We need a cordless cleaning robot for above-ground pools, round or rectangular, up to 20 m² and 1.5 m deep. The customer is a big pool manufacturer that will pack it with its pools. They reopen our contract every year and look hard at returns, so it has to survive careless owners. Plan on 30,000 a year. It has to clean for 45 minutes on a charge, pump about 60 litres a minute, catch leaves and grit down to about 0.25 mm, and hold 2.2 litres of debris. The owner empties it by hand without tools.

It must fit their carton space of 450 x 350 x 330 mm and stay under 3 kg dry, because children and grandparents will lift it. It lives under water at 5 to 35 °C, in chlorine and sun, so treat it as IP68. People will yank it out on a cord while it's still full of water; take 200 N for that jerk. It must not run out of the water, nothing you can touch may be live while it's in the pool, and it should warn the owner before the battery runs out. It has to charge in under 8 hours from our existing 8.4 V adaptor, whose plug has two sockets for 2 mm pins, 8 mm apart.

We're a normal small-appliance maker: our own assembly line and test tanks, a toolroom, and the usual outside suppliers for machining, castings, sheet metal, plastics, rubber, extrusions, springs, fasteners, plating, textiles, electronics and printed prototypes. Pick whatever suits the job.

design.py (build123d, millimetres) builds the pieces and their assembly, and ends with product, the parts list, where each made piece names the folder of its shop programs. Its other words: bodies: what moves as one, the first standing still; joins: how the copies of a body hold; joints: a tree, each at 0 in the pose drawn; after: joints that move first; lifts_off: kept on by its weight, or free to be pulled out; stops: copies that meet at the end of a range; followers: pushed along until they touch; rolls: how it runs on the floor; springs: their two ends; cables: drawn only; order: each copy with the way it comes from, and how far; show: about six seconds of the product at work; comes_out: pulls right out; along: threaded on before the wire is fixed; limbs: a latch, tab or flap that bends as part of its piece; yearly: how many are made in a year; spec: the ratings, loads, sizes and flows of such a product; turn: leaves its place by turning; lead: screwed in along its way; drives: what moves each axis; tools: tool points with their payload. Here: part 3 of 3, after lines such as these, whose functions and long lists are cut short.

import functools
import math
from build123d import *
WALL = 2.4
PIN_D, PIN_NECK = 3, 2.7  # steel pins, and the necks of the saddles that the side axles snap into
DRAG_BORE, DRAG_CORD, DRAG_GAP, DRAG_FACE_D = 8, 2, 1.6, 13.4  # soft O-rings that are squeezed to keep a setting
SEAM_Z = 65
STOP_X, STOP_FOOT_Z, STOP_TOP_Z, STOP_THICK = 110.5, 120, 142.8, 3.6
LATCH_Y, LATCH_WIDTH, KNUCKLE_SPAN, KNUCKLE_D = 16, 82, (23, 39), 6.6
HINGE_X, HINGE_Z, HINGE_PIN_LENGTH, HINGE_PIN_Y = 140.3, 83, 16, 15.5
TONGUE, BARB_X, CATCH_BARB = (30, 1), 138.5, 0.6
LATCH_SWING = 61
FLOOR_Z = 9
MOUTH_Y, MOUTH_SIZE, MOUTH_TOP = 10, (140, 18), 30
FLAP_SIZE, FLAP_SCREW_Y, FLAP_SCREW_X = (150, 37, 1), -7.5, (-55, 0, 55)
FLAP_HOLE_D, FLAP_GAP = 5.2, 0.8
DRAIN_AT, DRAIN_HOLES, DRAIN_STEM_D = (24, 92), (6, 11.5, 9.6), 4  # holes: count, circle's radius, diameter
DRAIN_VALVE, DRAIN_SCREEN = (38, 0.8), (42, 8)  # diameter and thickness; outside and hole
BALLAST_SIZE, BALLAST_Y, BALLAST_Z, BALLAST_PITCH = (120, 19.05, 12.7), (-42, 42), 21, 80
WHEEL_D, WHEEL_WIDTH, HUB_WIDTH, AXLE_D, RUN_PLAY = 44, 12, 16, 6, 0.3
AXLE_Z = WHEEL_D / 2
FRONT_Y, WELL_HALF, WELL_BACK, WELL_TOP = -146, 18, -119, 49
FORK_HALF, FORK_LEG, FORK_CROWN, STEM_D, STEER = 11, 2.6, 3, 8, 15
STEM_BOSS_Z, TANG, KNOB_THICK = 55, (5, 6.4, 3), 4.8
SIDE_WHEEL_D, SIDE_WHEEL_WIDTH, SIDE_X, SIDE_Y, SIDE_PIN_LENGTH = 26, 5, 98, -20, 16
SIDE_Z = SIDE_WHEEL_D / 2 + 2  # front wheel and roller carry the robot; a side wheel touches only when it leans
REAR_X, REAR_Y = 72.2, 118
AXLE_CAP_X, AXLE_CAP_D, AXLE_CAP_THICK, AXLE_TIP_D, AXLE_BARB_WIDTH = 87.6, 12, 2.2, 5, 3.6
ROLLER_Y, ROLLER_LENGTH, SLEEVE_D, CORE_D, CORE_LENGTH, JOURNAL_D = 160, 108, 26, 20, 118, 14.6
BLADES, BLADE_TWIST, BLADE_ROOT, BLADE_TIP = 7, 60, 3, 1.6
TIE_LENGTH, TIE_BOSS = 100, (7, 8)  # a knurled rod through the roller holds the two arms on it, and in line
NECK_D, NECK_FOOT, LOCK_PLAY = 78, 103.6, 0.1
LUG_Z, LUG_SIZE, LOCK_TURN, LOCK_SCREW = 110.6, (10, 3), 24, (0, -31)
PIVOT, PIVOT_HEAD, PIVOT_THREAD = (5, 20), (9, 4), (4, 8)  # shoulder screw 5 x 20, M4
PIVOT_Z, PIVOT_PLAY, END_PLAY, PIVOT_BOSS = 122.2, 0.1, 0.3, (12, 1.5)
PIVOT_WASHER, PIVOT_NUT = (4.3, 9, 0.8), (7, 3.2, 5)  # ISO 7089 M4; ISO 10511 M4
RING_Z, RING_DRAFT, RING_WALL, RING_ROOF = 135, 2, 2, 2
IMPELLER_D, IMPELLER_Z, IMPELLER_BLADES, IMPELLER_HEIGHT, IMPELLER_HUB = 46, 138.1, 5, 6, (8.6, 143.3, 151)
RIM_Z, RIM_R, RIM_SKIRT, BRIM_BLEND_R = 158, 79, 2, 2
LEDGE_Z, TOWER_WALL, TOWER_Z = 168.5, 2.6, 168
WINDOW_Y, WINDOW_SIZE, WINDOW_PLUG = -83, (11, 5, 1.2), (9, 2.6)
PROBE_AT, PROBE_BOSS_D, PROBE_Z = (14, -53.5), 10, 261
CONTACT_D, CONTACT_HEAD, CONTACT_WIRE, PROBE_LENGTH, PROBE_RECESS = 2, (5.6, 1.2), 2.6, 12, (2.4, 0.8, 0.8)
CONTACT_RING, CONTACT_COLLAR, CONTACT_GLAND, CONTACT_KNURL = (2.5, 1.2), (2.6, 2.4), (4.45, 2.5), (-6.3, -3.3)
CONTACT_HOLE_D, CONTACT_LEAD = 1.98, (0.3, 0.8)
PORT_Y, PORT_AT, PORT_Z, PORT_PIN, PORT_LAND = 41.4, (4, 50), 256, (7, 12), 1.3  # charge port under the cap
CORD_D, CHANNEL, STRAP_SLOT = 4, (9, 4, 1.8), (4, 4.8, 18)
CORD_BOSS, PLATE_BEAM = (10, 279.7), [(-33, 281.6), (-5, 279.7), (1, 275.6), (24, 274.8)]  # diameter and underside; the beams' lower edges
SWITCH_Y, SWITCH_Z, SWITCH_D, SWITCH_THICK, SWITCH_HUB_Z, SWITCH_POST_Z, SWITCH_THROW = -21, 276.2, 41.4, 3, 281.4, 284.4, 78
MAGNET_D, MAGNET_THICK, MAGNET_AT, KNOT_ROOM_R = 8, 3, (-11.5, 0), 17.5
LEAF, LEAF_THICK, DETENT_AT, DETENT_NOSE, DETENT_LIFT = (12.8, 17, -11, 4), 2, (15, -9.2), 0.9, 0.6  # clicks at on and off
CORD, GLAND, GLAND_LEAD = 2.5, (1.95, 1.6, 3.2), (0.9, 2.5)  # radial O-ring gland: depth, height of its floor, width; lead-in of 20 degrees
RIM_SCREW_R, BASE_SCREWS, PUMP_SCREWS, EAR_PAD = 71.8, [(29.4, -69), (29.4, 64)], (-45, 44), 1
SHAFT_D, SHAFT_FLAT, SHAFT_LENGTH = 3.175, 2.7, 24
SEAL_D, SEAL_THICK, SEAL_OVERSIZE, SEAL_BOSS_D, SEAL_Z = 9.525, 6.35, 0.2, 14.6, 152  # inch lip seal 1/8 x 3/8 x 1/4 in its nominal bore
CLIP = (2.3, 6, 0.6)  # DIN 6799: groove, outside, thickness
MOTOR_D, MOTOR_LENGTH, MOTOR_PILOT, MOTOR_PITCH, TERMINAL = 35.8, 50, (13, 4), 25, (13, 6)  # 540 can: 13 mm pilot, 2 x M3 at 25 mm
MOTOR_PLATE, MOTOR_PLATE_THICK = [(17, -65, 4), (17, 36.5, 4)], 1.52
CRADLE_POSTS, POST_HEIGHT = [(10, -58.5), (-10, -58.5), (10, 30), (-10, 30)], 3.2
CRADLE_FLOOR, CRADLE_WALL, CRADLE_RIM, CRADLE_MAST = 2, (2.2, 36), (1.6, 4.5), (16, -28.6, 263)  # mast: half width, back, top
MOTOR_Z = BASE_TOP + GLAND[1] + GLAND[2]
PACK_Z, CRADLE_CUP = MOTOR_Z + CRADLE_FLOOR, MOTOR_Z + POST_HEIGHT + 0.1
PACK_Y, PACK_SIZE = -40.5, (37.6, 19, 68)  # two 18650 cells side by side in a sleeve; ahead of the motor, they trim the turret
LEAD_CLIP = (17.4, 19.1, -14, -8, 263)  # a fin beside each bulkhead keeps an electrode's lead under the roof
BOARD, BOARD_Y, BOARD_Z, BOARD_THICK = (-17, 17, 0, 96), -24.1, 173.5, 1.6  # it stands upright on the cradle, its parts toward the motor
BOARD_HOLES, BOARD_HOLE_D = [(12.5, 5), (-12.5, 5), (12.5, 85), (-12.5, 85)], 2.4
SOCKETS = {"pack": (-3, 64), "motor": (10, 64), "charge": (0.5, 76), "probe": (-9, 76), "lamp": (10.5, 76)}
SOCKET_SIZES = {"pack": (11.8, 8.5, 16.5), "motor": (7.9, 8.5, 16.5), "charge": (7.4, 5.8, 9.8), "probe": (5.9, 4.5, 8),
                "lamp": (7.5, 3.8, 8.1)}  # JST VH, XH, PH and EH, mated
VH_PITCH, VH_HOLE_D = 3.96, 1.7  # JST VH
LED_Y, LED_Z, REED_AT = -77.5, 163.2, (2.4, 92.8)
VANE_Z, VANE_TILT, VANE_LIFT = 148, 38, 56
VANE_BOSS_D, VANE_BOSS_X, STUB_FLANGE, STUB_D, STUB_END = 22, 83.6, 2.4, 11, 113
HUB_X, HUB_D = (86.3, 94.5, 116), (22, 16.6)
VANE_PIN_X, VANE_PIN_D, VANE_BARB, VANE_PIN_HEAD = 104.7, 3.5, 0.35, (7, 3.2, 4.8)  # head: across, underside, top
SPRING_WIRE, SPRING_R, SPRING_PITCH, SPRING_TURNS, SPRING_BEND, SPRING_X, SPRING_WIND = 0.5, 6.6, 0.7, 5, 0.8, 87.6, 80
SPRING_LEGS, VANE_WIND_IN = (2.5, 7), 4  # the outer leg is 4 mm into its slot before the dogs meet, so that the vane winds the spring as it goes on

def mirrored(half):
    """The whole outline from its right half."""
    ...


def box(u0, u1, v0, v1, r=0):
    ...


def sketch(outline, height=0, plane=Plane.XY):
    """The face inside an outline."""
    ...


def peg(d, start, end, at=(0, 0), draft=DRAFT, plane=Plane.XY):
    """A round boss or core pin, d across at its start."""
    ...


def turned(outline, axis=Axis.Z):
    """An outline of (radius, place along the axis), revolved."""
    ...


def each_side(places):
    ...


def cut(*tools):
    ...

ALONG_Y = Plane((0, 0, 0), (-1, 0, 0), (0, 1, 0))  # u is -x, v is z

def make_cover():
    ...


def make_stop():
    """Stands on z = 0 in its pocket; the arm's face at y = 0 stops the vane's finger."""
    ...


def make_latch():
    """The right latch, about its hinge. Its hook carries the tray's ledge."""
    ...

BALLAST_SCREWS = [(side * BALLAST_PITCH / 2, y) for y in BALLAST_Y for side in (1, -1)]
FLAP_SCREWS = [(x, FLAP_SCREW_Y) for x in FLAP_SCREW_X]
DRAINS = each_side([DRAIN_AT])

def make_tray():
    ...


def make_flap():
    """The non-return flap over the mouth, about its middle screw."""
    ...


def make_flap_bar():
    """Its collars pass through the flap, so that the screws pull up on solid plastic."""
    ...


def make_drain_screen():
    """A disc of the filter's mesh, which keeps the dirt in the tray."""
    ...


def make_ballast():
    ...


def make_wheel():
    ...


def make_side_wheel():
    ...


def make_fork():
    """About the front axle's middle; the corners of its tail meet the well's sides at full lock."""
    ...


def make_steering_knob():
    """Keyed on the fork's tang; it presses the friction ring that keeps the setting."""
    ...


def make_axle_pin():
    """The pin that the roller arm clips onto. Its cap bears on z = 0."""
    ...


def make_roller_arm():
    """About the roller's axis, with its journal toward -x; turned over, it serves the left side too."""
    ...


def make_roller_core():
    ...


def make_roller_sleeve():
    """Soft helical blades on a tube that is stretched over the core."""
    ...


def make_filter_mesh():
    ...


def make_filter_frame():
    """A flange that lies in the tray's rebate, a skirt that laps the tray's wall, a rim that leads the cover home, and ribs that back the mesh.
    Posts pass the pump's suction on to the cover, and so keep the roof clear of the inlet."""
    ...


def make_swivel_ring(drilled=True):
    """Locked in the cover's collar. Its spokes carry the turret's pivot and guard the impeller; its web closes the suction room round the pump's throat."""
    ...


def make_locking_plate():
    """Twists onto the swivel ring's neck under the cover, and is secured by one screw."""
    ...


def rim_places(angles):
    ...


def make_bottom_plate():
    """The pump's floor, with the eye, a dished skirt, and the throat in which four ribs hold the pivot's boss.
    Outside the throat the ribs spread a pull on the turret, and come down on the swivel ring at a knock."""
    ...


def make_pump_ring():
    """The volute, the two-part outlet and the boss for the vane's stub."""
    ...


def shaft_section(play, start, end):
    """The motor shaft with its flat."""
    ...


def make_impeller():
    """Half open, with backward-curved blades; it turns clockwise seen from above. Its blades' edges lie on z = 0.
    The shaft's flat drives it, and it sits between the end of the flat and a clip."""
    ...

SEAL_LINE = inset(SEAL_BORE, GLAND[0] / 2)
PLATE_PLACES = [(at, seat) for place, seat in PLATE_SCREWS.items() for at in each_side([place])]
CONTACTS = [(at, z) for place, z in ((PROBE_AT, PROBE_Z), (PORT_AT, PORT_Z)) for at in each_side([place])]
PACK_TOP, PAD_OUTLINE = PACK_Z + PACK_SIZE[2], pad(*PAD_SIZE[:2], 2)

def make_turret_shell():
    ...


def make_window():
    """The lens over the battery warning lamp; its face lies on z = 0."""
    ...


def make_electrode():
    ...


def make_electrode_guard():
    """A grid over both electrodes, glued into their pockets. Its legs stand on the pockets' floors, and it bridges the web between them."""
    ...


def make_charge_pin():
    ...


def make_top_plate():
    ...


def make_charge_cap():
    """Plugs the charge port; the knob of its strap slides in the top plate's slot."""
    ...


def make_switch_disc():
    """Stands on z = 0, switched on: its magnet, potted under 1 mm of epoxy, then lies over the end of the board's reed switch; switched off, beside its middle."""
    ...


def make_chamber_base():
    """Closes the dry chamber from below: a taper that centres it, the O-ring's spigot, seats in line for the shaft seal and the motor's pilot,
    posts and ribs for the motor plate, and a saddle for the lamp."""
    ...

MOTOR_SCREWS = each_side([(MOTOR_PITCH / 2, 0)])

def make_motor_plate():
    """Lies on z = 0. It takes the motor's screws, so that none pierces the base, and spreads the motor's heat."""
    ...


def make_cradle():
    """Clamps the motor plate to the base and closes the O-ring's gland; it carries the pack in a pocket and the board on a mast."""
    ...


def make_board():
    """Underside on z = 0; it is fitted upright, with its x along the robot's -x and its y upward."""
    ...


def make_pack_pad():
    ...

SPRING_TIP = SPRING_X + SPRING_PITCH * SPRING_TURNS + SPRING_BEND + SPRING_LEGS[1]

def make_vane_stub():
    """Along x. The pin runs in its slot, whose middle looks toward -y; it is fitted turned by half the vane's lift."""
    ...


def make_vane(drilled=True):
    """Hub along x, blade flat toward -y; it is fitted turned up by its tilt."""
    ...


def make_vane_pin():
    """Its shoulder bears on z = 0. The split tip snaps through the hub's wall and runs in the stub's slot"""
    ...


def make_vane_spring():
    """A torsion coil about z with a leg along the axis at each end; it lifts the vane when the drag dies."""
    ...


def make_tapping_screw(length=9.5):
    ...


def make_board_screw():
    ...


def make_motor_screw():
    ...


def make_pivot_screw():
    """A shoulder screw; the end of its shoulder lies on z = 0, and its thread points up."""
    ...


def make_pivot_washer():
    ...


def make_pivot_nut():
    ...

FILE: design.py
def make_impeller_clip():
    groove, outside, thick = CLIP
    with BuildPart() as clip:
        with BuildSketch():
            Circle(outside / 2)
            Circle(groove / 2, mode=Mode.SUBTRACT)
            add(sketch(mirrored([(0.97, 0, 0), (0.97, 1, 0), (2.2, outside / 2, 0)])), mode=Mode.SUBTRACT)
        extrude(amount=thick)
    return clip.part


def make_dowel(d=PIN_D, length=SIDE_PIN_LENGTH):
    with BuildPart() as dowel:
        Cylinder(d / 2, length, align=(Align.CENTER, Align.CENTER, Align.MIN))
        chamfer(dowel.edges().filter_by(GeomType.CIRCLE), d / 10)
    return dowel.part


def make_round_ring(inside=DRAG_BORE, cord=DRAG_CORD):
    with BuildPart() as ring:
        Torus((inside + cord) / 2, cord / 2)
    return ring.part


def make_drain_valve():
    """An umbrella valve that seats on z = 0: the pump's suction holds it shut, and the water's weight opens it."""
    (d, thick), stem = DRAIN_VALVE, DRAIN_STEM_D / 2 + 0.05
    with BuildPart() as valve:
        add(turned([(0, -2 * thick, 0), (stem + 2, -2 * thick, 0), (stem + 4, -thick, 0), (d / 2, -thick, 0), (d / 2, 0, 0), (stem, 0, 0), (stem, WALL, 0),
                    (stem + 0.7, WALL, 0), (stem + 0.7, WALL + 0.8, 0), (1, WALL + 3.5, 0), (0, WALL + 3.5, 0)]))
    return valve.part


def make_magnet():
    with BuildPart() as magnet:
        Cylinder(MAGNET_D / 2, MAGNET_THICK, align=(Align.CENTER, Align.CENTER, Align.MIN))
        chamfer(magnet.edges().filter_by(GeomType.CIRCLE), 0.15)
    return magnet.part


def make_lamp():
    with BuildPart() as led:
        add(turned([(0, 0, 0), (1.9, 0, 0), (1.9, 1, 0), (1.5, 1, 0), (1.5, 5.2, 1.4), (0, 5.2, 0)]))
        Box(3, 0.5, 4, align=(Align.CENTER, Align.CENTER, Align.MAX))
    return led.part


def make_o_ring():
    """As it lies round the base's spigot, with its middle plane on z = 0."""
    path = sketch(SEAL_LINE).outer_wire()
    with BuildPart() as ring:
        with BuildSketch(Plane(path @ 0, z_dir=path % 0)):
            Circle(CORD / 2)
        sweep(path=path)
    return ring.part


def make_shaft_seal():
    """Two lips with grease between them; the sprung one faces the water, on z = 0."""
    r, lip = (SEAL_D + SEAL_OVERSIZE) / 2, SHAFT_D / 2 - 0.1
    with BuildPart() as seal:
        add(turned([(r - 1, 0, 0), (r, 0, 0), (r, SEAL_THICK, 0.4), (lip + 0.5, SEAL_THICK, 0), (lip, 4.6, 0), (lip + 1, 3.8, 0), (lip + 0.7, 2.8, 0), (lip, 1.2, 0),
                    (lip + 0.4, 0.5, 0), (lip + 1.5, 0.5, 0), (lip + 1.7, 3.4, 0), (r - 1, 3.4, 0)]))
    return seal.part


def make_motor():
    """The can, with its face on z = 0 and its terminals on top."""
    with BuildPart() as can:
        Cylinder(MOTOR_D / 2, MOTOR_LENGTH, align=(Align.CENTER, Align.CENTER, Align.MIN))
        fillet(can.edges().filter_by(GeomType.CIRCLE), 1)
        add([peg(MOTOR_PILOT[0] - 0.05, 0, -MOTOR_PILOT[1], draft=0), peg(MOTOR_PILOT[0], MOTOR_LENGTH, MOTOR_LENGTH + 4, draft=0)])
        with Locations(*((side * TERMINAL[0], 0, MOTOR_LENGTH) for side in (1, -1))):
            Box(0.6, 4.8, TERMINAL[1], align=(Align.CENTER, Align.CENTER, Align.MIN))
        cut(peg(SHAFT_D + 0.05, -MOTOR_PILOT[1], MOTOR_LENGTH + 3, draft=0), peg(24, 7, MOTOR_LENGTH - 3, draft=0),
            *(peg(3, 0, 5, at, 0) for at in MOTOR_SCREWS))
    return can.part


def make_motor_rotor():
    groove, flat = (z - MOTOR_Z for z in IMPELLER_HUB[1:])
    with BuildPart() as rotor:
        add([peg(SHAFT_D, flat, MOTOR_LENGTH + 2.5, draft=0), peg(23, 7.1, MOTOR_LENGTH - 3.1, draft=0), shaft_section(0, -SHAFT_LENGTH, flat)])
        cut(turned([(SHAFT_D / 2 - 0.3, -SHAFT_LENGTH, 0), (SHAFT_D, -SHAFT_LENGTH, 0), (SHAFT_D / 2, 0.8 - SHAFT_LENGTH, 0)]))
        cut(turned(box(CLIP[0] / 2, SHAFT_D, groove - CLIP[2] - 0.05, groove)))
    return rotor.part


def make_battery_pack():
    width, thick, length = PACK_SIZE
    with BuildPart() as pack:
        with BuildSketch():
            SlotOverall(width, thick)
        extrude(amount=length)
        fillet(pack.edges().filter_by(Plane.XY).group_by(Axis.Z)[-1], 1)
    return pack.part

def make_connector(name="pack"):
    """A keyed header with its plug latched in, standing on z = 0."""
    width, depth, height = SOCKET_SIZES[name]
    with BuildPart() as connector:
        Box(width, depth, 0.4 * height, align=(Align.CENTER, Align.CENTER, Align.MIN))
        Box(width - 0.6, depth - 1.6, height, align=(Align.CENTER, Align.CENTER, Align.MIN))
        Box(width / 3, depth / 2, 0.8 * height, align=(Align.CENTER, Align.MAX, Align.MIN))
    return connector.part


# ================================================================ assembly

ALONG_X, UPSIDE_DOWN = Rot(0, 90, 0), Rot(0, 180, 0)
SIDES = (1, -1)
KNOB_Z = STEM_BOSS_Z + DRAG_GAP
VANE_AXIS = Pos(0, 0, VANE_Z)
ON_MAST = Pos(0, BOARD_Y, BOARD_Z) * ALONG_Y.location
HINGE_PINS = [(side, way) for side in SIDES for way in SIDES]

if __name__ == "__main__":
    screw, side_wheel, latch, stop, arm = make_tapping_screw(), make_side_wheel(), make_latch(), make_stop(), make_roller_arm()
    ballast, axle_pin, side_pin, hinge_pin = make_ballast(), make_axle_pin(), make_dowel(), make_dowel(PIN_D, HINGE_PIN_LENGTH)
    flap_screw, ballast_screw, pump_screw = (make_tapping_screw(length) for length in (13, 22, 32))
    board_screw, motor_screw, electrode, charge_pin = make_board_screw(), make_motor_screw(), make_electrode(), make_charge_pin()
    friction_ring, contact_seal, drain_screen, drain_valve = make_round_ring(), make_round_ring(*CONTACT_RING), make_drain_screen(), make_drain_valve()
    assembly = Compound(children=[
        make_tray(),  # Tray-1
        Pos(0, FLAP_SCREW_Y, MOUTH_TOP) * make_flap(),  # Flap-1
        Pos(0, FLAP_SCREW_Y, MOUTH_TOP + FLAP_GAP) * make_flap_bar(),  # Flap bar-1
        *[Pos(*at, MOUTH_TOP + FLAP_GAP + WALL) * flap_screw for at in FLAP_SCREWS],  # Flap screw
        *[Pos(*at, FLOOR_Z + WALL) * drain_screen for at in DRAINS],  # Drain screen
        *[Pos(*at, FLOOR_Z) * drain_valve for at in DRAINS],  # Drain valve
        *[Pos(0, y, BALLAST_Z) * ballast for y in BALLAST_Y],  # Ballast
        *[Pos(*at, BALLAST_Z + BALLAST_SIZE[2]) * ballast_screw for at in BALLAST_SCREWS],  # Ballast screw
        Pos(0, FRONT_Y, AXLE_Z) * make_fork(),  # Fork-1
        Pos(-FORK_HALF, FRONT_Y, AXLE_Z) * ALONG_X * make_dowel(AXLE_D, 2 * FORK_HALF),  # Front axle-1
        Pos(0, FRONT_Y, AXLE_Z) * ALONG_X * make_wheel(),  # Wheel-1
        *[Pos(0, y, z + DRAG_GAP / 2) * friction_ring for y, z in ((FRONT_Y, STEM_BOSS_Z), (SWITCH_Y, SWITCH_HUB_Z))],  # Friction ring
        Pos(0, FRONT_Y, KNOB_Z) * make_steering_knob(),  # Steering knob-1
        Pos(0, FRONT_Y, KNOB_Z + KNOB_THICK) * screw,  # Knob screw-1
        *[Pos(side * SIDE_X, SIDE_Y, SIDE_Z) * ALONG_X * side_wheel for side in SIDES],  # Side wheel
        *[Pos(side * SIDE_X - SIDE_PIN_LENGTH / 2, SIDE_Y, SIDE_Z) * ALONG_X * side_pin for side in SIDES],  # Side axle
        *[Pos(side * AXLE_CAP_X, REAR_Y, AXLE_Z) * Rot(0, side * 90, 0) * axle_pin for side in SIDES],  # Axle pin
        *[Pos(side * REAR_X, ROLLER_Y, AXLE_Z) * Rot(0, 90 - side * 90, 0) * arm for side in SIDES],  # Roller arm
        Pos(-TIE_LENGTH / 2, ROLLER_Y, AXLE_Z) * ALONG_X * make_dowel(PIN_D, TIE_LENGTH),  # Roller tie-1
        Pos(0, ROLLER_Y, AXLE_Z) * ALONG_X * make_roller_core(),  # Roller core-1
        Pos(0, ROLLER_Y, AXLE_Z) * Rot(180 / BLADES - BLADE_TWIST / 2, 0, 0) * ALONG_X * make_roller_sleeve(),  # Roller sleeve-1
        make_filter_frame(),  # Filter frame-1
        make_filter_mesh(),  # Filter mesh-1
        make_cover(),  # Cover-1
        *[Rot(0, 0, turn) * Pos(STOP_X, 0, STOP_FOOT_Z) * stop for turn in (0, 180)],  # Stop
        *[Pos(side * HINGE_X, LATCH_Y, HINGE_Z) * Rot(0, 0, 90 - side * 90) * latch for side in SIDES],  # Latch
        *[Pos(side * HINGE_X, LATCH_Y + way * HINGE_PIN_Y, HINGE_Z) * Rot(-way * 90, 0, 0) * hinge_pin for side, way in HINGE_PINS],  # Hinge pin
        make_swivel_ring(),  # Swivel ring-1
        make_locking_plate(),  # Locking plate-1
        Pos(*LOCK_SCREW, NECK_FOOT - WALL) * UPSIDE_DOWN * screw,  # Lock screw-1
        Pos(0, 0, PIVOT_Z) * make_pivot_screw(),  # Pivot screw-1
        Pos(0, 0, PIVOT_Z) * make_pivot_washer(),  # Pivot washer-1
        Pos(0, 0, PIVOT_Z + PIVOT_WASHER[2] + PIVOT_BOSS[1]) * make_pivot_nut(),  # Pivot nut-1
        make_bottom_plate(),  # Bottom plate-1
        *[Pos(*at, RING_Z) * UPSIDE_DOWN * pump_screw for at in rim_places(PUMP_SCREWS)],  # Pump screw
        make_pump_ring(),  # Pump ring-1
        Pos(0, 0, IMPELLER_Z) * make_impeller(),  # Impeller-1
        Pos(0, 0, IMPELLER_HUB[1] - CLIP[2]) * make_impeller_clip(),  # Impeller clip-1
        make_chamber_base(),  # Chamber base-1
        *[Pos(*at, RIM_Z - EAR_PAD) * UPSIDE_DOWN * screw for at in each_side(BASE_SCREWS)],  # Base screw
        Pos(0, 0, MOTOR_Z - GLAND[2] / 2) * make_o_ring(),  # O-ring-1
        Pos(0, 0, SEAL_Z) * make_shaft_seal(),  # Shaft seal-1
        Pos(0, 0, MOTOR_Z - MOTOR_PLATE_THICK) * make_motor_plate(),  # Motor plate-1
        make_cradle(),  # Cradle-1
        *[Pos(*at, CRADLE_CUP + CRADLE_FLOOR) * screw for at in CRADLE_POSTS],  # Cradle screw
        Pos(0, 0, MOTOR_Z) * make_motor(),  # Motor-1
        Pos(0, 0, MOTOR_Z) * make_motor_rotor(),  # Motor rotor-1
        *[Pos(*at, MOTOR_Z - MOTOR_PLATE_THICK) * UPSIDE_DOWN * motor_screw for at in MOTOR_SCREWS],  # Motor screw
        Pos(0, PACK_Y, PACK_Z) * make_battery_pack(),  # Battery pack-1
        Pos(0, PACK_Y, PACK_TOP) * make_pack_pad(),  # Pack pad-1
        Pos(0, LED_Y, LED_Z) * Rot(90, 0, 0) * make_lamp(),  # Lamp-1
        ON_MAST * make_board(),  # Board-1
        *[ON_MAST * Pos(*at, BOARD_THICK) * board_screw for at in BOARD_HOLES],  # Board screw
        ON_MAST * Pos(*SOCKETS["pack"], BOARD_THICK) * make_connector("pack"),  # Pack connector-1
        ON_MAST * Pos(*SOCKETS["motor"], BOARD_THICK) * make_connector("motor"),  # Motor connector-1
        ON_MAST * Pos(*SOCKETS["charge"], BOARD_THICK) * make_connector("charge"),  # Charge connector-1
        ON_MAST * Pos(*SOCKETS["probe"], BOARD_THICK) * make_connector("probe"),  # Electrode connector-1
        ON_MAST * Pos(*SOCKETS["lamp"], BOARD_THICK) * make_connector("lamp"),  # Lamp connector-1
        make_turret_shell(),  # Turret shell-1
        Pos(0, WINDOW_Y, LEDGE_Z) * make_window(),  # Window-1
        *[Pos(*at, z - CONTACT_LEAD[1] - CONTACT_RING[1] / 2) * contact_seal for at, z in CONTACTS],  # Contact seal
        *[Pos(*at, PROBE_Z) * electrode for at in each_side([PROBE_AT])],  # Electrode
        *[Pos(*at, PORT_Z) * charge_pin for at in each_side([PORT_AT])],  # Charge pin
        make_electrode_guard(),  # Electrode guard-1
        Pos(0, SWITCH_Y, SWITCH_Z) * make_switch_disc(),  # Switch disc-1
        Pos(0, SWITCH_Y, SWITCH_Z) * Pos(*MAGNET_AT, 1) * make_magnet(),  # Magnet-1
        make_top_plate(),  # Top plate-1
        *[Pos(*at, seat) * screw for at, seat in PLATE_PLACES],  # Plate screw
        make_charge_cap(),  # Charge cap-1
        VANE_AXIS * Rot(-VANE_LIFT / 2, 0, 0) * make_vane_stub(),  # Vane stub-1
        VANE_AXIS * Pos(VANE_BOSS_X + STUB_FLANGE, 0, 0) * ALONG_X * screw,  # Stub screw-1
        VANE_AXIS * Pos(SPRING_X, 0, 0) * ALONG_X * make_vane_spring(),  # Vane spring-1
        VANE_AXIS * Rot(-VANE_TILT, 0, 0) * make_vane(),  # Vane-1
        VANE_AXIS * Pos(VANE_PIN_X, -HUB_D[1] / 2 + 0.1, 0) * Rot(90, 0, 0) * make_vane_pin(),  # Vane pin-1
    ])


# ================================================================ product

WHITE, PINK, GREY = "#f3f3f1 plastic", "#de2a68 plastic", "light grey plastic"
UP, DOWN, BACK, FRONT, RIGHT, LEFT = [0, 0, 1], [0, 0, -1], [0, 1, 0], [0, -1, 0], [1, 0, 0], [-1, 0, 0]
MOTOR = "brushed DC motor 545, 7.4 V 18 W, 3000 rpm at 38 mN m, stainless D shaft with clip groove"

MADE = {
    "Tray": ("ASA", WHITE), "Cover": ("ASA", WHITE), "Turret shell": ("ASA", WHITE), "Latch": ("ASA", WHITE), "Roller arm": ("ASA", WHITE),
    "Bottom plate": ("ASA", WHITE), "Switch disc": ("ASA", WHITE), "Electrode guard": ("ASA", WHITE), "Pump ring": ("ASA", PINK), "Top plate": ("ASA", PINK),
    "Chamber base": ("ABS", GREY), "Cradle": ("ABS", GREY), "Flap bar": ("ABS", GREY), "Filter frame": ("ABS", GREY),
    "Stop": ("acetal (POM)", PINK), "Wheel": ("acetal (POM)", PINK), "Side wheel": ("acetal (POM)", PINK), "Fork": ("acetal (POM)", PINK),
    "Steering knob": ("acetal (POM)", PINK), "Axle pin": ("acetal (POM)", PINK), "Vane pin": ("acetal (POM)", PINK),
    "Swivel ring": ("acetal (POM)", WHITE), "Locking plate": ("acetal (POM)", WHITE), "Vane stub": ("acetal (POM)", WHITE),
    "Vane": ("PC", "clear"), "Window": ("PC", "#3c0f20 plastic"), "Impeller": ("PP-GF30", "black plastic"),
    "Roller core": ("PP", PINK), "Filter mesh": ("fabric", "white fabric"), "Drain screen": ("fabric", "white fabric"),
    "Roller sleeve": ("TPE", PINK), "Charge cap": ("TPE", PINK), "Flap": ("silicone", "grey rubber"), "Pack pad": ("foam", "black foam"),
    "Ballast": ("stainless steel 316", "stainless steel"), "Electrode": ("stainless steel 316", "stainless steel"), "Charge pin": ("brass C260", "gold"),
    "Motor plate": ("galvanised steel DX51D", "zinc steel"), "Vane spring": ("stainless spring steel 301", "stainless steel"), "Board": ("FR4", "green"),
}
STAINLESS = {
    **{name: "TAPPING 2.9x9.5" for name in ("Knob screw", "Lock screw", "Base screw", "Cradle screw", "Plate screw", "Stub screw")},
    "Flap screw": "TAPPING 2.9x13", "Ballast screw": "TAPPING 2.9x22", "Pump screw": "TAPPING 2.9x32", "Board screw": "TAPPING 2.2x6.5",
    "Motor screw": "ISO7045 M3x5", "Impeller clip": f"DIN6799 {CLIP[0]}", "Side axle": f"ISO2338 {PIN_D}x{SIDE_PIN_LENGTH}",
    "Pivot washer": "ISO7089 M4", "Pivot nut": "ISO10511 M4",
}
CONNECTORS = {"Pack connector": ("JST VH 3-pin 10 A", 1.8), "Motor connector": ("JST VH 2-pin 10 A", 1.2), "Charge connector": ("JST XH 2-pin 3 A", 0.5),
              "Electrode connector": ("JST PH 2-pin 2 A", 0.25), "Lamp connector": ("JST EH 2-pin 3 A", 0.3)}
PIECES = {
    **{name: {"folder": name.lower().replace(" ", "_"), "material": material, "finish": finish} for name, (material, finish) in MADE.items()},
    **{name: {"bought": size, "material": "stainless steel 316", "finish": "stainless steel"} for name, size in STAINLESS.items()},
    **{name: {"bought": f"{kind} connector, header and plug", "material": "PA6", "finish": "ivory plastic", "grams": grams} for name, (kind, grams) in CONNECTORS.items()},
    "Front axle": {"bought": f"knurled pin {AXLE_D} x {2 * FORK_HALF}, knurled at one end", "material": "stainless steel 316", "finish": "stainless steel", "grams": 4.9},
    "Hinge pin": {"bought": f"knurled pin {PIN_D} x {HINGE_PIN_LENGTH}, knurled at one end", "material": "stainless steel 316", "finish": "stainless steel", "grams": 0.9},
    "Roller tie": {"bought": f"knurled pin {PIN_D} x {TIE_LENGTH}, knurled at both ends", "material": "stainless steel 316", "finish": "stainless steel", "grams": 5.6},
    "Pivot screw": {"bought": f"shoulder screw {PIVOT[0]} x {PIVOT[1]}, M{PIVOT_THREAD[0]}", "material": "stainless steel 316", "finish": "stainless steel", "grams": 5.5,
                    "threads": [{"male": True, "d": PIVOT_THREAD[0], "pitch": 0.7, "from": [0, 0, 0], "to": [0, 0, PIVOT_THREAD[1]]}]},
    "Drain valve": {"bought": f"umbrella check valve {DRAIN_VALVE[0]} mm, silicone", "material": "silicone", "finish": "grey rubber", "grams": 1.2},
    "Magnet": {"bought": f"MAGNET {MAGNET_D}x{MAGNET_THICK}"},
    "Friction ring": {"bought": f"ORING {DRAG_BORE}x{DRAG_CORD}", "material": "rubber EPDM", "finish": "black rubber"},
    "Contact seal": {"bought": f"ORING {CONTACT_RING[0]}x{CONTACT_RING[1]}", "material": "rubber EPDM", "finish": "black rubber"},
    "Lamp": {"bought": "LED 3", "finish": "red plastic"},
    "O-ring": {"bought": "O-ring 116 x 2.5 EPDM", "material": "rubber EPDM", "finish": "black rubber", "grams": 2.1},
    "Shaft seal": {"bought": "spring-loaded double-lip shaft seal 1/8 x 3/8 x 1/4 inch FKM, greased, for 1 bar", "material": "rubber FKM", "finish": "black rubber", "grams": 0.8},
    "Motor": {"bought": MOTOR, "material": "steel DC01", "finish": "zinc steel", "grams": 105,
              "threads": [{"male": False, "d": 3, "pitch": 0.5, "from": [x, y, 0], "to": [x, y, 5]} for x, y in MOTOR_SCREWS]},
    "Motor rotor": {"bought": MOTOR, "material": "stainless steel 316", "finish": "stainless steel", "grams": 60},
    "Battery pack": {"bought": "Li-ion battery pack 7.4 V 2000 mAh, two 18650 cells in series with protection circuit and thermistor", "finish": "blue plastic", "grams": 96},
}
PIECES["Vane spring"]["flexible"] = True


def copies(name, count):
    return [f"{name}-{k + 1}" for k in range(count)]


def put(names, way, travel):
    return {"put": [names] if isinstance(names, str) else names, "from": way, "travel": travel}


def hinge(name, on, at, axis, **more):
    return {"name": name, "type": "hinge", "on": on, "moves": name, "at": list(at), "axis": axis, **more}


def wire(d, colour, *way):
    return {"d": d, "finish": f"{colour} plastic", "through": [["turret", list(at), heading] for at, heading in way]}


def plug_end(name, offset):
    u, v = SOCKETS[name]
    return (offset - u, BOARD_Y + BOARD_THICK + SOCKET_SIZES[name][2], BOARD_Z + v), FRONT


def service_loop(x, y):
    """Slack behind the motor, so that a lead from the shell is plugged in with the drive wholly out of it."""
    return [((x, y, 232), DOWN), ((x, y, 186), DOWN), ((x, y - 5, 181), FRONT), ((x, y - 10, 186), UP), ((x, y - 10, 232), UP)]


def pack_lead(k, colour):
    """From the pack's top, past the board's right edge, to its plug."""
    end, z = plug_end("pack", (1 - k) * VH_PITCH), PACK_TOP + 6 + 2 * k
    turn = (PAST_BOARD - end[0][0]) / 2
    return wire(1.6, colour, ((14, PACK_Y + 1 - 2 * k, PACK_TOP), UP), ((PAST_BOARD, BOARD_Y - 3, z), BACK), ((PAST_BOARD, -3, z), BACK),
                ((PAST_BOARD - turn, turn - 3, (z + end[0][2]) / 2), LEFT), end)


def lamp_lead(k, colour):
    """Up in front of the pack, and past the board's left edge."""
    x, z = 1.25 - 2.5 * k, PACK_TOP + 6 + 1.5 * k
    return wire(1, colour, ((x, LED_Y + 4, LED_Z), BACK), ((x, -67, 170), UP), ((x - 7, -57, 226), UP), ((x - 14, -45, z - 1), BACK), ((-PAST_BOARD, BOARD_Y - 6, z), BACK),
                ((-PAST_BOARD, -12, z + 2), BACK), ((-15, 1.5 * k - 7, z + 5), RIGHT), plug_end("lamp", -x))


def probe_lead(side):
    """From an electrode's foot along the roof, through the clip, and down behind the motor."""
    x = side * (LEAD_CLIP[1] + 0.7)
    return wire(1, "white", ((side * PROBE_AT[0], PROBE_AT[1], PROBE_FOOT), DOWN), ((side * 15, -49.5, PROBE_FOOT - 4), BACK), ((side * 17, -45, 252), UP),
                ((x, -34, LEAD_CLIP[4] + 2), BACK), ((x, LEAD_CLIP[3] + 2, LEAD_CLIP[4] + 2), BACK), ((side * 16.5, 16, 260), BACK), *service_loop(side * 14, 40),
                ((10 * side + 2, 18, 248), [0.5 * (side < 0), -1, 0]), plug_end("probe", side))


TERMINAL_Z, PIN_FOOT, PROBE_FOOT = MOTOR_Z + MOTOR_LENGTH + TERMINAL[1], PORT_Z - PORT_PIN[1], PROBE_Z - PROBE_LENGTH
PAST_BOARD = BOARD[1] + 1.9
LATCHES, LATCH_COPY = {"right latch": 1, "left latch": -1}, {1: "Latch-1", -1: "Latch-2"}
PINNED = [(pin, LATCH_COPY[side], way) for pin, (side, way) in zip(copies("Hinge pin", 4), HINGE_PINS)]
CONTACT_PINS = copies("Electrode", 2) + copies("Charge pin", 2)
WHEELS = {"front wheel": "Wheel-1", "right side wheel": "Side wheel-1", "left side wheel": "Side wheel-2"}
HEAD = ["Turret shell-1", "Electrode guard-1", "Window-1", *CONTACT_PINS, "Board-1", *copies("Board screw", 4), *(f"{name}-1" for name in CONNECTORS),
        *copies("Contact seal", 4), "Chamber base-1", *copies("Base screw", 4), "O-ring-1", "Shaft seal-1",
        "Motor plate-1", "Cradle-1", *copies("Cradle screw", 4), "Motor-1", *copies("Motor screw", 2),
        "Battery pack-1", "Pack pad-1", "Lamp-1", "Pump ring-1", "Bottom plate-1", *copies("Pump screw", 4), "Pivot screw-1", "Pivot washer-1", "Pivot nut-1",
        "Friction ring-2", "Top plate-1", *copies("Plate screw", 4), "Charge cap-1", "Vane stub-1", "Stub screw-1", "Vane spring-1"]

product = {
    "name": "Cordless pool cleaning robot",
    "yearly": 30000,
    "pieces": PIECES,
    "bodies": {
        "frame": ["Tray-1"],
        "steering": ["Fork-1", "Front axle-1", "Steering knob-1", "Knob screw-1"],
        **{name: [copy] for name, copy in WHEELS.items()},
        "roller": ["Roller core-1", "Roller sleeve-1"],
        "cover": ["Cover-1", *copies("Stop", 2), "Swivel ring-1", "Locking plate-1", "Lock screw-1"],
        **{name: [LATCH_COPY[side], *(pin for pin, latch, _ in PINNED if latch == LATCH_COPY[side])] for name, side in LATCHES.items()},
        "turret": HEAD,
        "impeller": ["Motor rotor-1", "Impeller-1", "Impeller clip-1"],
        "switch": ["Switch disc-1", "Magnet-1"],
        "vane": ["Vane-1", "Vane pin-1"],
    },
    "joins": [
        ["Front axle-1", "Fork-1", "press"], ["Roller sleeve-1", "Roller core-1", "press"],
        *[[f"Side axle-{k}", "Tray-1", "snap"] for k in (1, 2)],
        *[[f"Axle pin-{k}", "Tray-1", "snap"] for k in (1, 2)],
        *[[f"Roller arm-{k}", f"Axle pin-{k}", "snap"] for k in (1, 2)], *[["Roller tie-1", f"Roller arm-{k}", "press"] for k in (1, 2)],
        *[[f"Drain screen-{k}", "Tray-1", "glue"] for k in (1, 2)], *[[f"Drain valve-{k}", "Tray-1", "snap"] for k in (1, 2)],
        ["Filter mesh-1", "Filter frame-1", "glue"], ["Filter frame-1", "Tray-1", "rests"],
        *[[name, "Cover-1", "snap"] for name in copies("Stop", 2)], *[[pin, latch, "press"] for pin, latch, _ in PINNED],
        *[[name, "Turret shell-1", "press"] for name in CONTACT_PINS], ["Pivot nut-1", "Bottom plate-1", "press"],
        ["Electrode guard-1", "Turret shell-1", "glue"], ["Window-1", "Turret shell-1", "glue"], ["Lamp-1", "Chamber base-1", "glue"], ["Pack pad-1", "Battery pack-1", "glue"],
        *[[f"{name}-1", "Board-1", "solder"] for name in CONNECTORS],  # only the header is soldered; its plug is crimped to the leads
        ["Shaft seal-1", "Chamber base-1", "press"], ["Impeller clip-1", "Motor rotor-1", "snap"], ["Magnet-1", "Switch disc-1", "glue"],
        ["Charge cap-1", "Top plate-1", "snap"], ["Vane pin-1", "Vane-1", "snap"],
    ],
    "joints": [
        # With the latches open only its weight keeps the cover on the filter's rim; it has no guide beyond that rim
        {"name": "cover", "type": "slide", "on": "frame", "moves": "cover", "at": [0, 0, SEAM_Z], "axis": UP, "range": [0, 60], "lifts_off": True, "comes_out": True,
         "after": {name: LATCH_SWING for name in LATCHES}},
        hinge("turret", "cover", (0, 0, PIVOT_Z - PIVOT[1] / 2), UP, after={"vane": VANE_LIFT}),
        hinge("impeller", "turret", (0, 0, MOTOR_Z), DOWN),
        hinge("vane", "turret", (VANE_PIN_X, 0, VANE_Z), LEFT, range=[0, VANE_LIFT], holds_by="load"),
        hinge("switch", "turret", (0, SWITCH_Y, SWITCH_Z + SWITCH_THICK), UP, range=[0, SWITCH_THROW], holds_by=["Switch disc-1", "Turret shell-1"]),
        *[hinge(name, "cover", (side * HINGE_X, LATCH_Y, HINGE_Z), [0, -side, 0], range=[0, LATCH_SWING], holds_by=[LATCH_COPY[side], "Tray-1"]) for name,
          side in LATCHES.items()],
        hinge("steering", "frame", (0, FRONT_Y, WELL_TOP + 3), UP, range=[-STEER, STEER], holds_by=["Friction ring-1", "Steering knob-1"]),
        hinge("front wheel", "steering", (0, FRONT_Y, AXLE_Z), LEFT),
        hinge("right side wheel", "frame", (SIDE_X, SIDE_Y, SIDE_Z), LEFT),
        hinge("left side wheel", "frame", (-SIDE_X, SIDE_Y, SIDE_Z), LEFT),
        hinge("roller", "frame", (0, ROLLER_Y, AXLE_Z), LEFT),
    ],
    "stops": [
        {"joint": "cover", "at": 0, "between": ["Cover-1", "Tray-1"]},
        *[{"joint": "vane", "at": at, "between": ["Vane-1", "Vane stub-1"]} for at in (0, VANE_LIFT)],
        *[{"joint": "switch", "at": at, "between": ["Switch disc-1", "Turret shell-1"]} for at in (0, SWITCH_THROW)],
        *[{"joint": name, "at": at, "between": [LATCH_COPY[side], on]} for name, side in LATCHES.items() for at, on in ((0, "Tray-1"), (LATCH_SWING, "Cover-1"))],
        *[{"joint": "steering", "at": at, "between": ["Fork-1", "Tray-1"]} for at in (-STEER, STEER)],
    ],
    # The motor turns the impeller directly. Turret and wheels have no drive: the jet's 2.1 N push the robot along and urge the turret round.
    "drives": [{"joint": "impeller", "by": ["Motor-1", "Motor rotor-1"], "rated": 0.038, "peak": 0.08, "speed": 18000}],
    "tools": [{"on": "Tray-1", "at": [0, MOUTH_Y, FLOOR_Z], "payload_kg": 2.2}],  # it holds 2.2 l of debris, here taken as heavy as water
    "rolls": {"along": BACK, "wheels": [["front wheel", "Wheel-1"], ["roller", "Roller sleeve-1"]]},
    "limbs": [{"name": "flap", "of": "Flap-1", "box": [[-FLAP_SIZE[0] / 2 - 1, 5.5, -1], [FLAP_SIZE[0] / 2 + 1, FLAP_SIZE[1], 2]],
               "at": [0, FLAP_SCREW_Y + 5.5, MOUTH_TOP + FLAP_SIZE[2]], "axis": RIGHT, "range": [0, 50]},
              *[{"name": f"{name} tongue", "of": LATCH_COPY[side], "box": [[-3.3, -TONGUE[0] / 2 - 1, SEAM_Z - HINGE_Z - 1], [6.4, TONGUE[0] / 2 + 1, SEAM_Z - HINGE_Z + 2]],
                 "at": [side * (HINGE_X + 6.4), LATCH_Y, SEAM_Z + 0.8], "axis": [0, side, 0], "range": [0, 5.5]} for name, side in LATCHES.items()],
              {"name": "switch leaf", "of": "Switch disc-1", "box": [[LEAF[0] - 0.5, LEAF[2] - 0.5, -DETENT_NOSE - 0.5], [LEAF[1] + 0.5, LEAF[3] - 0.6, LEAF_THICK + 0.5]],
               "at": [DETENT_AT[0], SWITCH_Y + LEAF[3] - 0.6, SWITCH_Z + LEAF_THICK / 2], "axis": LEFT, "range": [0, 4]}],
    "followers": [*({"joint": f"{name} tongue", "between": [f"{name} tongue", "Tray-1"], "toward": -1} for name in LATCHES),
                  {"joint": "switch leaf", "between": ["switch leaf", "Turret shell-1"], "toward": -1}],
    "springs": [{"copy": "Vane spring-1", "from": ["turret", [SPRING_X - SPRING_BEND - SPRING_LEGS[0], -SPRING_BEND, VANE_Z - SPRING_R]],
                 "to": ["vane", [SPRING_TIP, SPRING_BEND, VANE_Z - SPRING_R]]}],
    # Rails: pack 7.4 V, 2.4 A running and 5 A at the stall cut-off, through J1 and a 5 A fuse; logic 5 V, 20 mA, from U2, which the reed switch or the adaptor feeds;
    # charge 8.4 V, 0.45 A, from the adaptor, which limits current and voltage and shows the end of the charge.
    # Motor: low-side MOSFET Q1 with shunt and freewheel diode, J2, red and black leads of 0.75 mm2. It has no brake and no encoder.
    # Switch (the stop): reed SW1 on the board; off the adaptor it alone feeds U2, and so the gate's drive: opening it cuts the motor. R16 limits its inrush.
    # Water electrodes: J4, white leads, to an analogue input. Pack thermistor: J1, yellow lead, to an analogue input.
    # Charge pins: J3, red and black leads. Two MOSFETs back to back join them to the pack only while the adaptor is in and the thermistor reads 0 to 45 C;
    # otherwise 20 kohm hold them at 0 V, so they are dead in water. Warning lamp: D3, on a plug, from an output. No lead crosses the swivel.
    "cables": [
        *[pack_lead(k, colour) for k, colour in enumerate(("red", "yellow", "black"))],
        wire(1.6, "black", ((-TERMINAL[0], 0, TERMINAL_Z), UP), ((-13, 5.5, 226.7), BACK), ((-12.5, 11, 232), UP), ((-12, 5.5, 237.5), FRONT), plug_end("motor", -VH_PITCH / 2)),
        wire(1.6, "red", ((TERMINAL[0], 0, TERMINAL_Z), UP), ((8, 6, 228), [-0.7, 0.7, 0]), ((-1, 11, 232), [-0.9, 0, 0.4]), ((-8, 2, 237.5), FRONT), plug_end("motor", VH_PITCH / 2)),
        *[wire(1.1, colour, ((side * PORT_AT[0], PORT_AT[1], PIN_FOOT), DOWN), *service_loop(side * PORT_AT[0], PORT_AT[1]), ((side * 3, 30, 243), FRONT), plug_end("charge", side * 1.25))
          for side, colour in ((1, "red"), (-1, "black"))],
        *[probe_lead(side) for side in SIDES],
        *[lamp_lead(k, colour) for k, colour in enumerate(("red", "black"))],
    ],
    "order": [
        {"group": "steered wheel", "steps": [{"put": ["Fork-1"]}, put("Wheel-1", DOWN, 40), put("Front axle-1", RIGHT, 30)]},
        {"group": "right side wheel", "steps": [{"put": ["Side wheel-1"]}, put("Side axle-1", RIGHT, 25)]},
        {"group": "left side wheel", "steps": [{"put": ["Side wheel-2"]}, put("Side axle-2", LEFT, 25)]},
        {"group": "tied arm", "steps": [{"put": ["Roller arm-1"]}, put("Roller tie-1", LEFT, 15)]},
        {"group": "roller unit", "steps": [{"put": ["Roller core-1"]}, put("Roller sleeve-1", RIGHT, 120), put("@tied arm", RIGHT, 120), put("Roller arm-2", LEFT, 25)]},
        {"group": "filter", "steps": [{"put": ["Filter frame-1"]}, put("Filter mesh-1", DOWN, 30)]},
        *[{"group": f"contact {k + 1}", "steps": [{"put": [pin]}, put(f"Contact seal-{k + 1}", DOWN, 15)]} for k, pin in enumerate(CONTACT_PINS)],
        {"group": "electronics", "steps": [{"put": ["Board-1"]}, put([f"{name}-1" for name in CONNECTORS], BACK, 20)]},

        {"group": "carrier", "steps": [{"put": ["Cradle-1"]}, put("@electronics", BACK, 20), put(copies("Board screw", 4), BACK, 20)]},
        {"group": "motor mount", "steps": [{"put": ["Motor plate-1"]}, put(["Motor-1", "Motor rotor-1"], UP, 70), put(copies("Motor screw", 2), DOWN, 10)]},
        # The shaft seal goes on after the motor, over a sleeve that covers the shaft's flat and groove. Pack, motor and lamp are then plugged in, in the open.
        {"group": "drive", "steps": [
            {"put": ["Chamber base-1"]}, put("Lamp-1", UP, 10), put("O-ring-1", UP, 15), put("@motor mount", UP, 40), put("@carrier", UP, 65),
            put(copies("Cradle screw", 4), UP, 110), put("Shaft seal-1", DOWN, 25), put("Battery pack-1", UP, 110), put("Pack pad-1", UP, 40)]},
        {"group": "switch", "steps": [{"put": ["Switch disc-1"]}, put("Magnet-1", UP, 15)]},
        {"group": "pump floor", "steps": [{"put": ["Bottom plate-1"]}, put("Pivot nut-1", UP, 20)]},
        # The leads of electrodes and charge pins hang out of the shell, and are plugged in before the drive enters it.
        # The vane picks up the spring's leg at 80 degrees of lift, and is turned down over the last 4 mm of its way.
        {"group": "head", "steps": [
            {"put": ["Turret shell-1"]}, *(put(f"@contact {k + 1}", UP, 45) for k in range(len(CONTACT_PINS))), put("Electrode guard-1", UP, 45), put("Window-1", UP, 130),
            put("@drive", DOWN, 120), put(copies("Base screw", 4), DOWN, 15),
            put("Pump ring-1", DOWN, 30), put("Impeller-1", DOWN, 25), {"put": ["Impeller clip-1"], "path": [[0, -6, 0], [0, 0, -15]]},
            put("@pump floor", DOWN, 15), put(copies("Pump screw", 4), DOWN, 40), put("Pivot washer-1", DOWN, 10),
            put("@switch", UP, 20), put("Friction ring-2", UP, 15), put("Top plate-1", UP, 20), put(copies("Plate screw", 4), UP, 20), put("Charge cap-1", UP, 20),
            put("Vane stub-1", RIGHT, 10), put("Stub screw-1", RIGHT, 40), put("Vane spring-1", RIGHT, 35),
            {"put": ["Vane-1"], "path": [[VANE_WIND_IN, 0, 0], [35, 0, 0]], "lead": -VANE_WIND_IN * 360 / SPRING_WIND, "at": [VANE_PIN_X, 0, VANE_Z]}, put("Vane pin-1", FRONT, 10)]},
        {"group": "lid", "steps": [
            {"put": ["Cover-1"]}, put(copies("Stop", 2), UP, 20), put("Swivel ring-1", UP, 35),
            {**put("Locking plate-1", DOWN, 60), "turn": {"at": [0, 0, LUG_Z], "axis": UP, "angle": -LOCK_TURN}}, put("Lock screw-1", DOWN, 50),
            put("@head", UP, 80), put("Pivot screw-1", DOWN, 70)]},
        {"put": ["Tray-1"]},
        put(copies("Drain screen", 2), UP, 60), put(copies("Drain valve", 2), DOWN, 15),
        put("Flap-1", UP, 40), put("Flap bar-1", UP, 40), put(copies("Flap screw", 3), UP, 45),
        put(copies("Ballast", 2), UP, 55), put(copies("Ballast screw", 4), UP, 60),
        put("@steered wheel", DOWN, 60), put("Friction ring-1", UP, 15), put("Steering knob-1", UP, 15), put("Knob screw-1", UP, 20),
        put("@right side wheel", DOWN, 30), put("@left side wheel", DOWN, 30),
        put("Axle pin-1", RIGHT, 75), put("Axle pin-2", LEFT, 75), put("@roller unit", BACK, 60),
        put("@filter", UP, 20), put("@lid", UP, 65),
        # The latches are pinned to the cover on the bench, and stand open while it is set down; here they come last
        *[{**put(LATCH_COPY[side], [side, 0, 0], 30), "turn": {"at": [side * HINGE_X, LATCH_Y, HINGE_Z], "axis": [0, -side, 0], "angle": 25}} for side in SIDES],
        *[{"put": [pin], "path": [[0, way * (1 - HINGE_PIN_LENGTH), 0], [0, 0, 60]]} for pin, _, way in PINNED],
    ],
    "show": [
        {"move": {"switch": SWITCH_THROW}, "seconds": 0.3},
        {"move": {"switch": 0}, "seconds": 0.3},
        {"move": {"impeller": 360, "flap": 40}, "seconds": 0.3},
        {"move": {"impeller": 2160, "roll": 300}, "seconds": 1.5, "steady": True},
        {"move": {"impeller": 2880, "vane": VANE_LIFT}, "seconds": 0.6},
        {"move": {"impeller": 4320, "turret": 180}, "seconds": 1.3},
        {"move": {"impeller": 4680, "vane": 0, "roll": 280}, "seconds": 0.4},
        {"move": {"impeller": 6480, "roll": 0}, "seconds": 1.4, "steady": True},
    ],
    "spec": {
        "size": [None, 400, None],
        "grams": 2300,
        "volts": 7.4, "watts": 18, "ip": 68, "run_hours": 0.75,
        # Jerked out by its cord before the water has drained; and the debris in the tray
        "loads": [{"on": "Top plate-1", "newtons": 200, "way": UP, "at": [0, CORD_D / 2 + 1, CORD_BOSS[1]]}, {"on": "Tray-1", "newtons": 22, "way": DOWN, "at": [0, 35, FLOOR_Z + WALL]}],
        "flows": [{"of": "water", "bar": 0.05, "in": [0, MOUTH_Y, FLOOR_Z + 4], "out": [15, -87, VANE_Z], "open": {"flap": 50}, "shut": {"flap": 0}, "bore": 8}],
    },
}
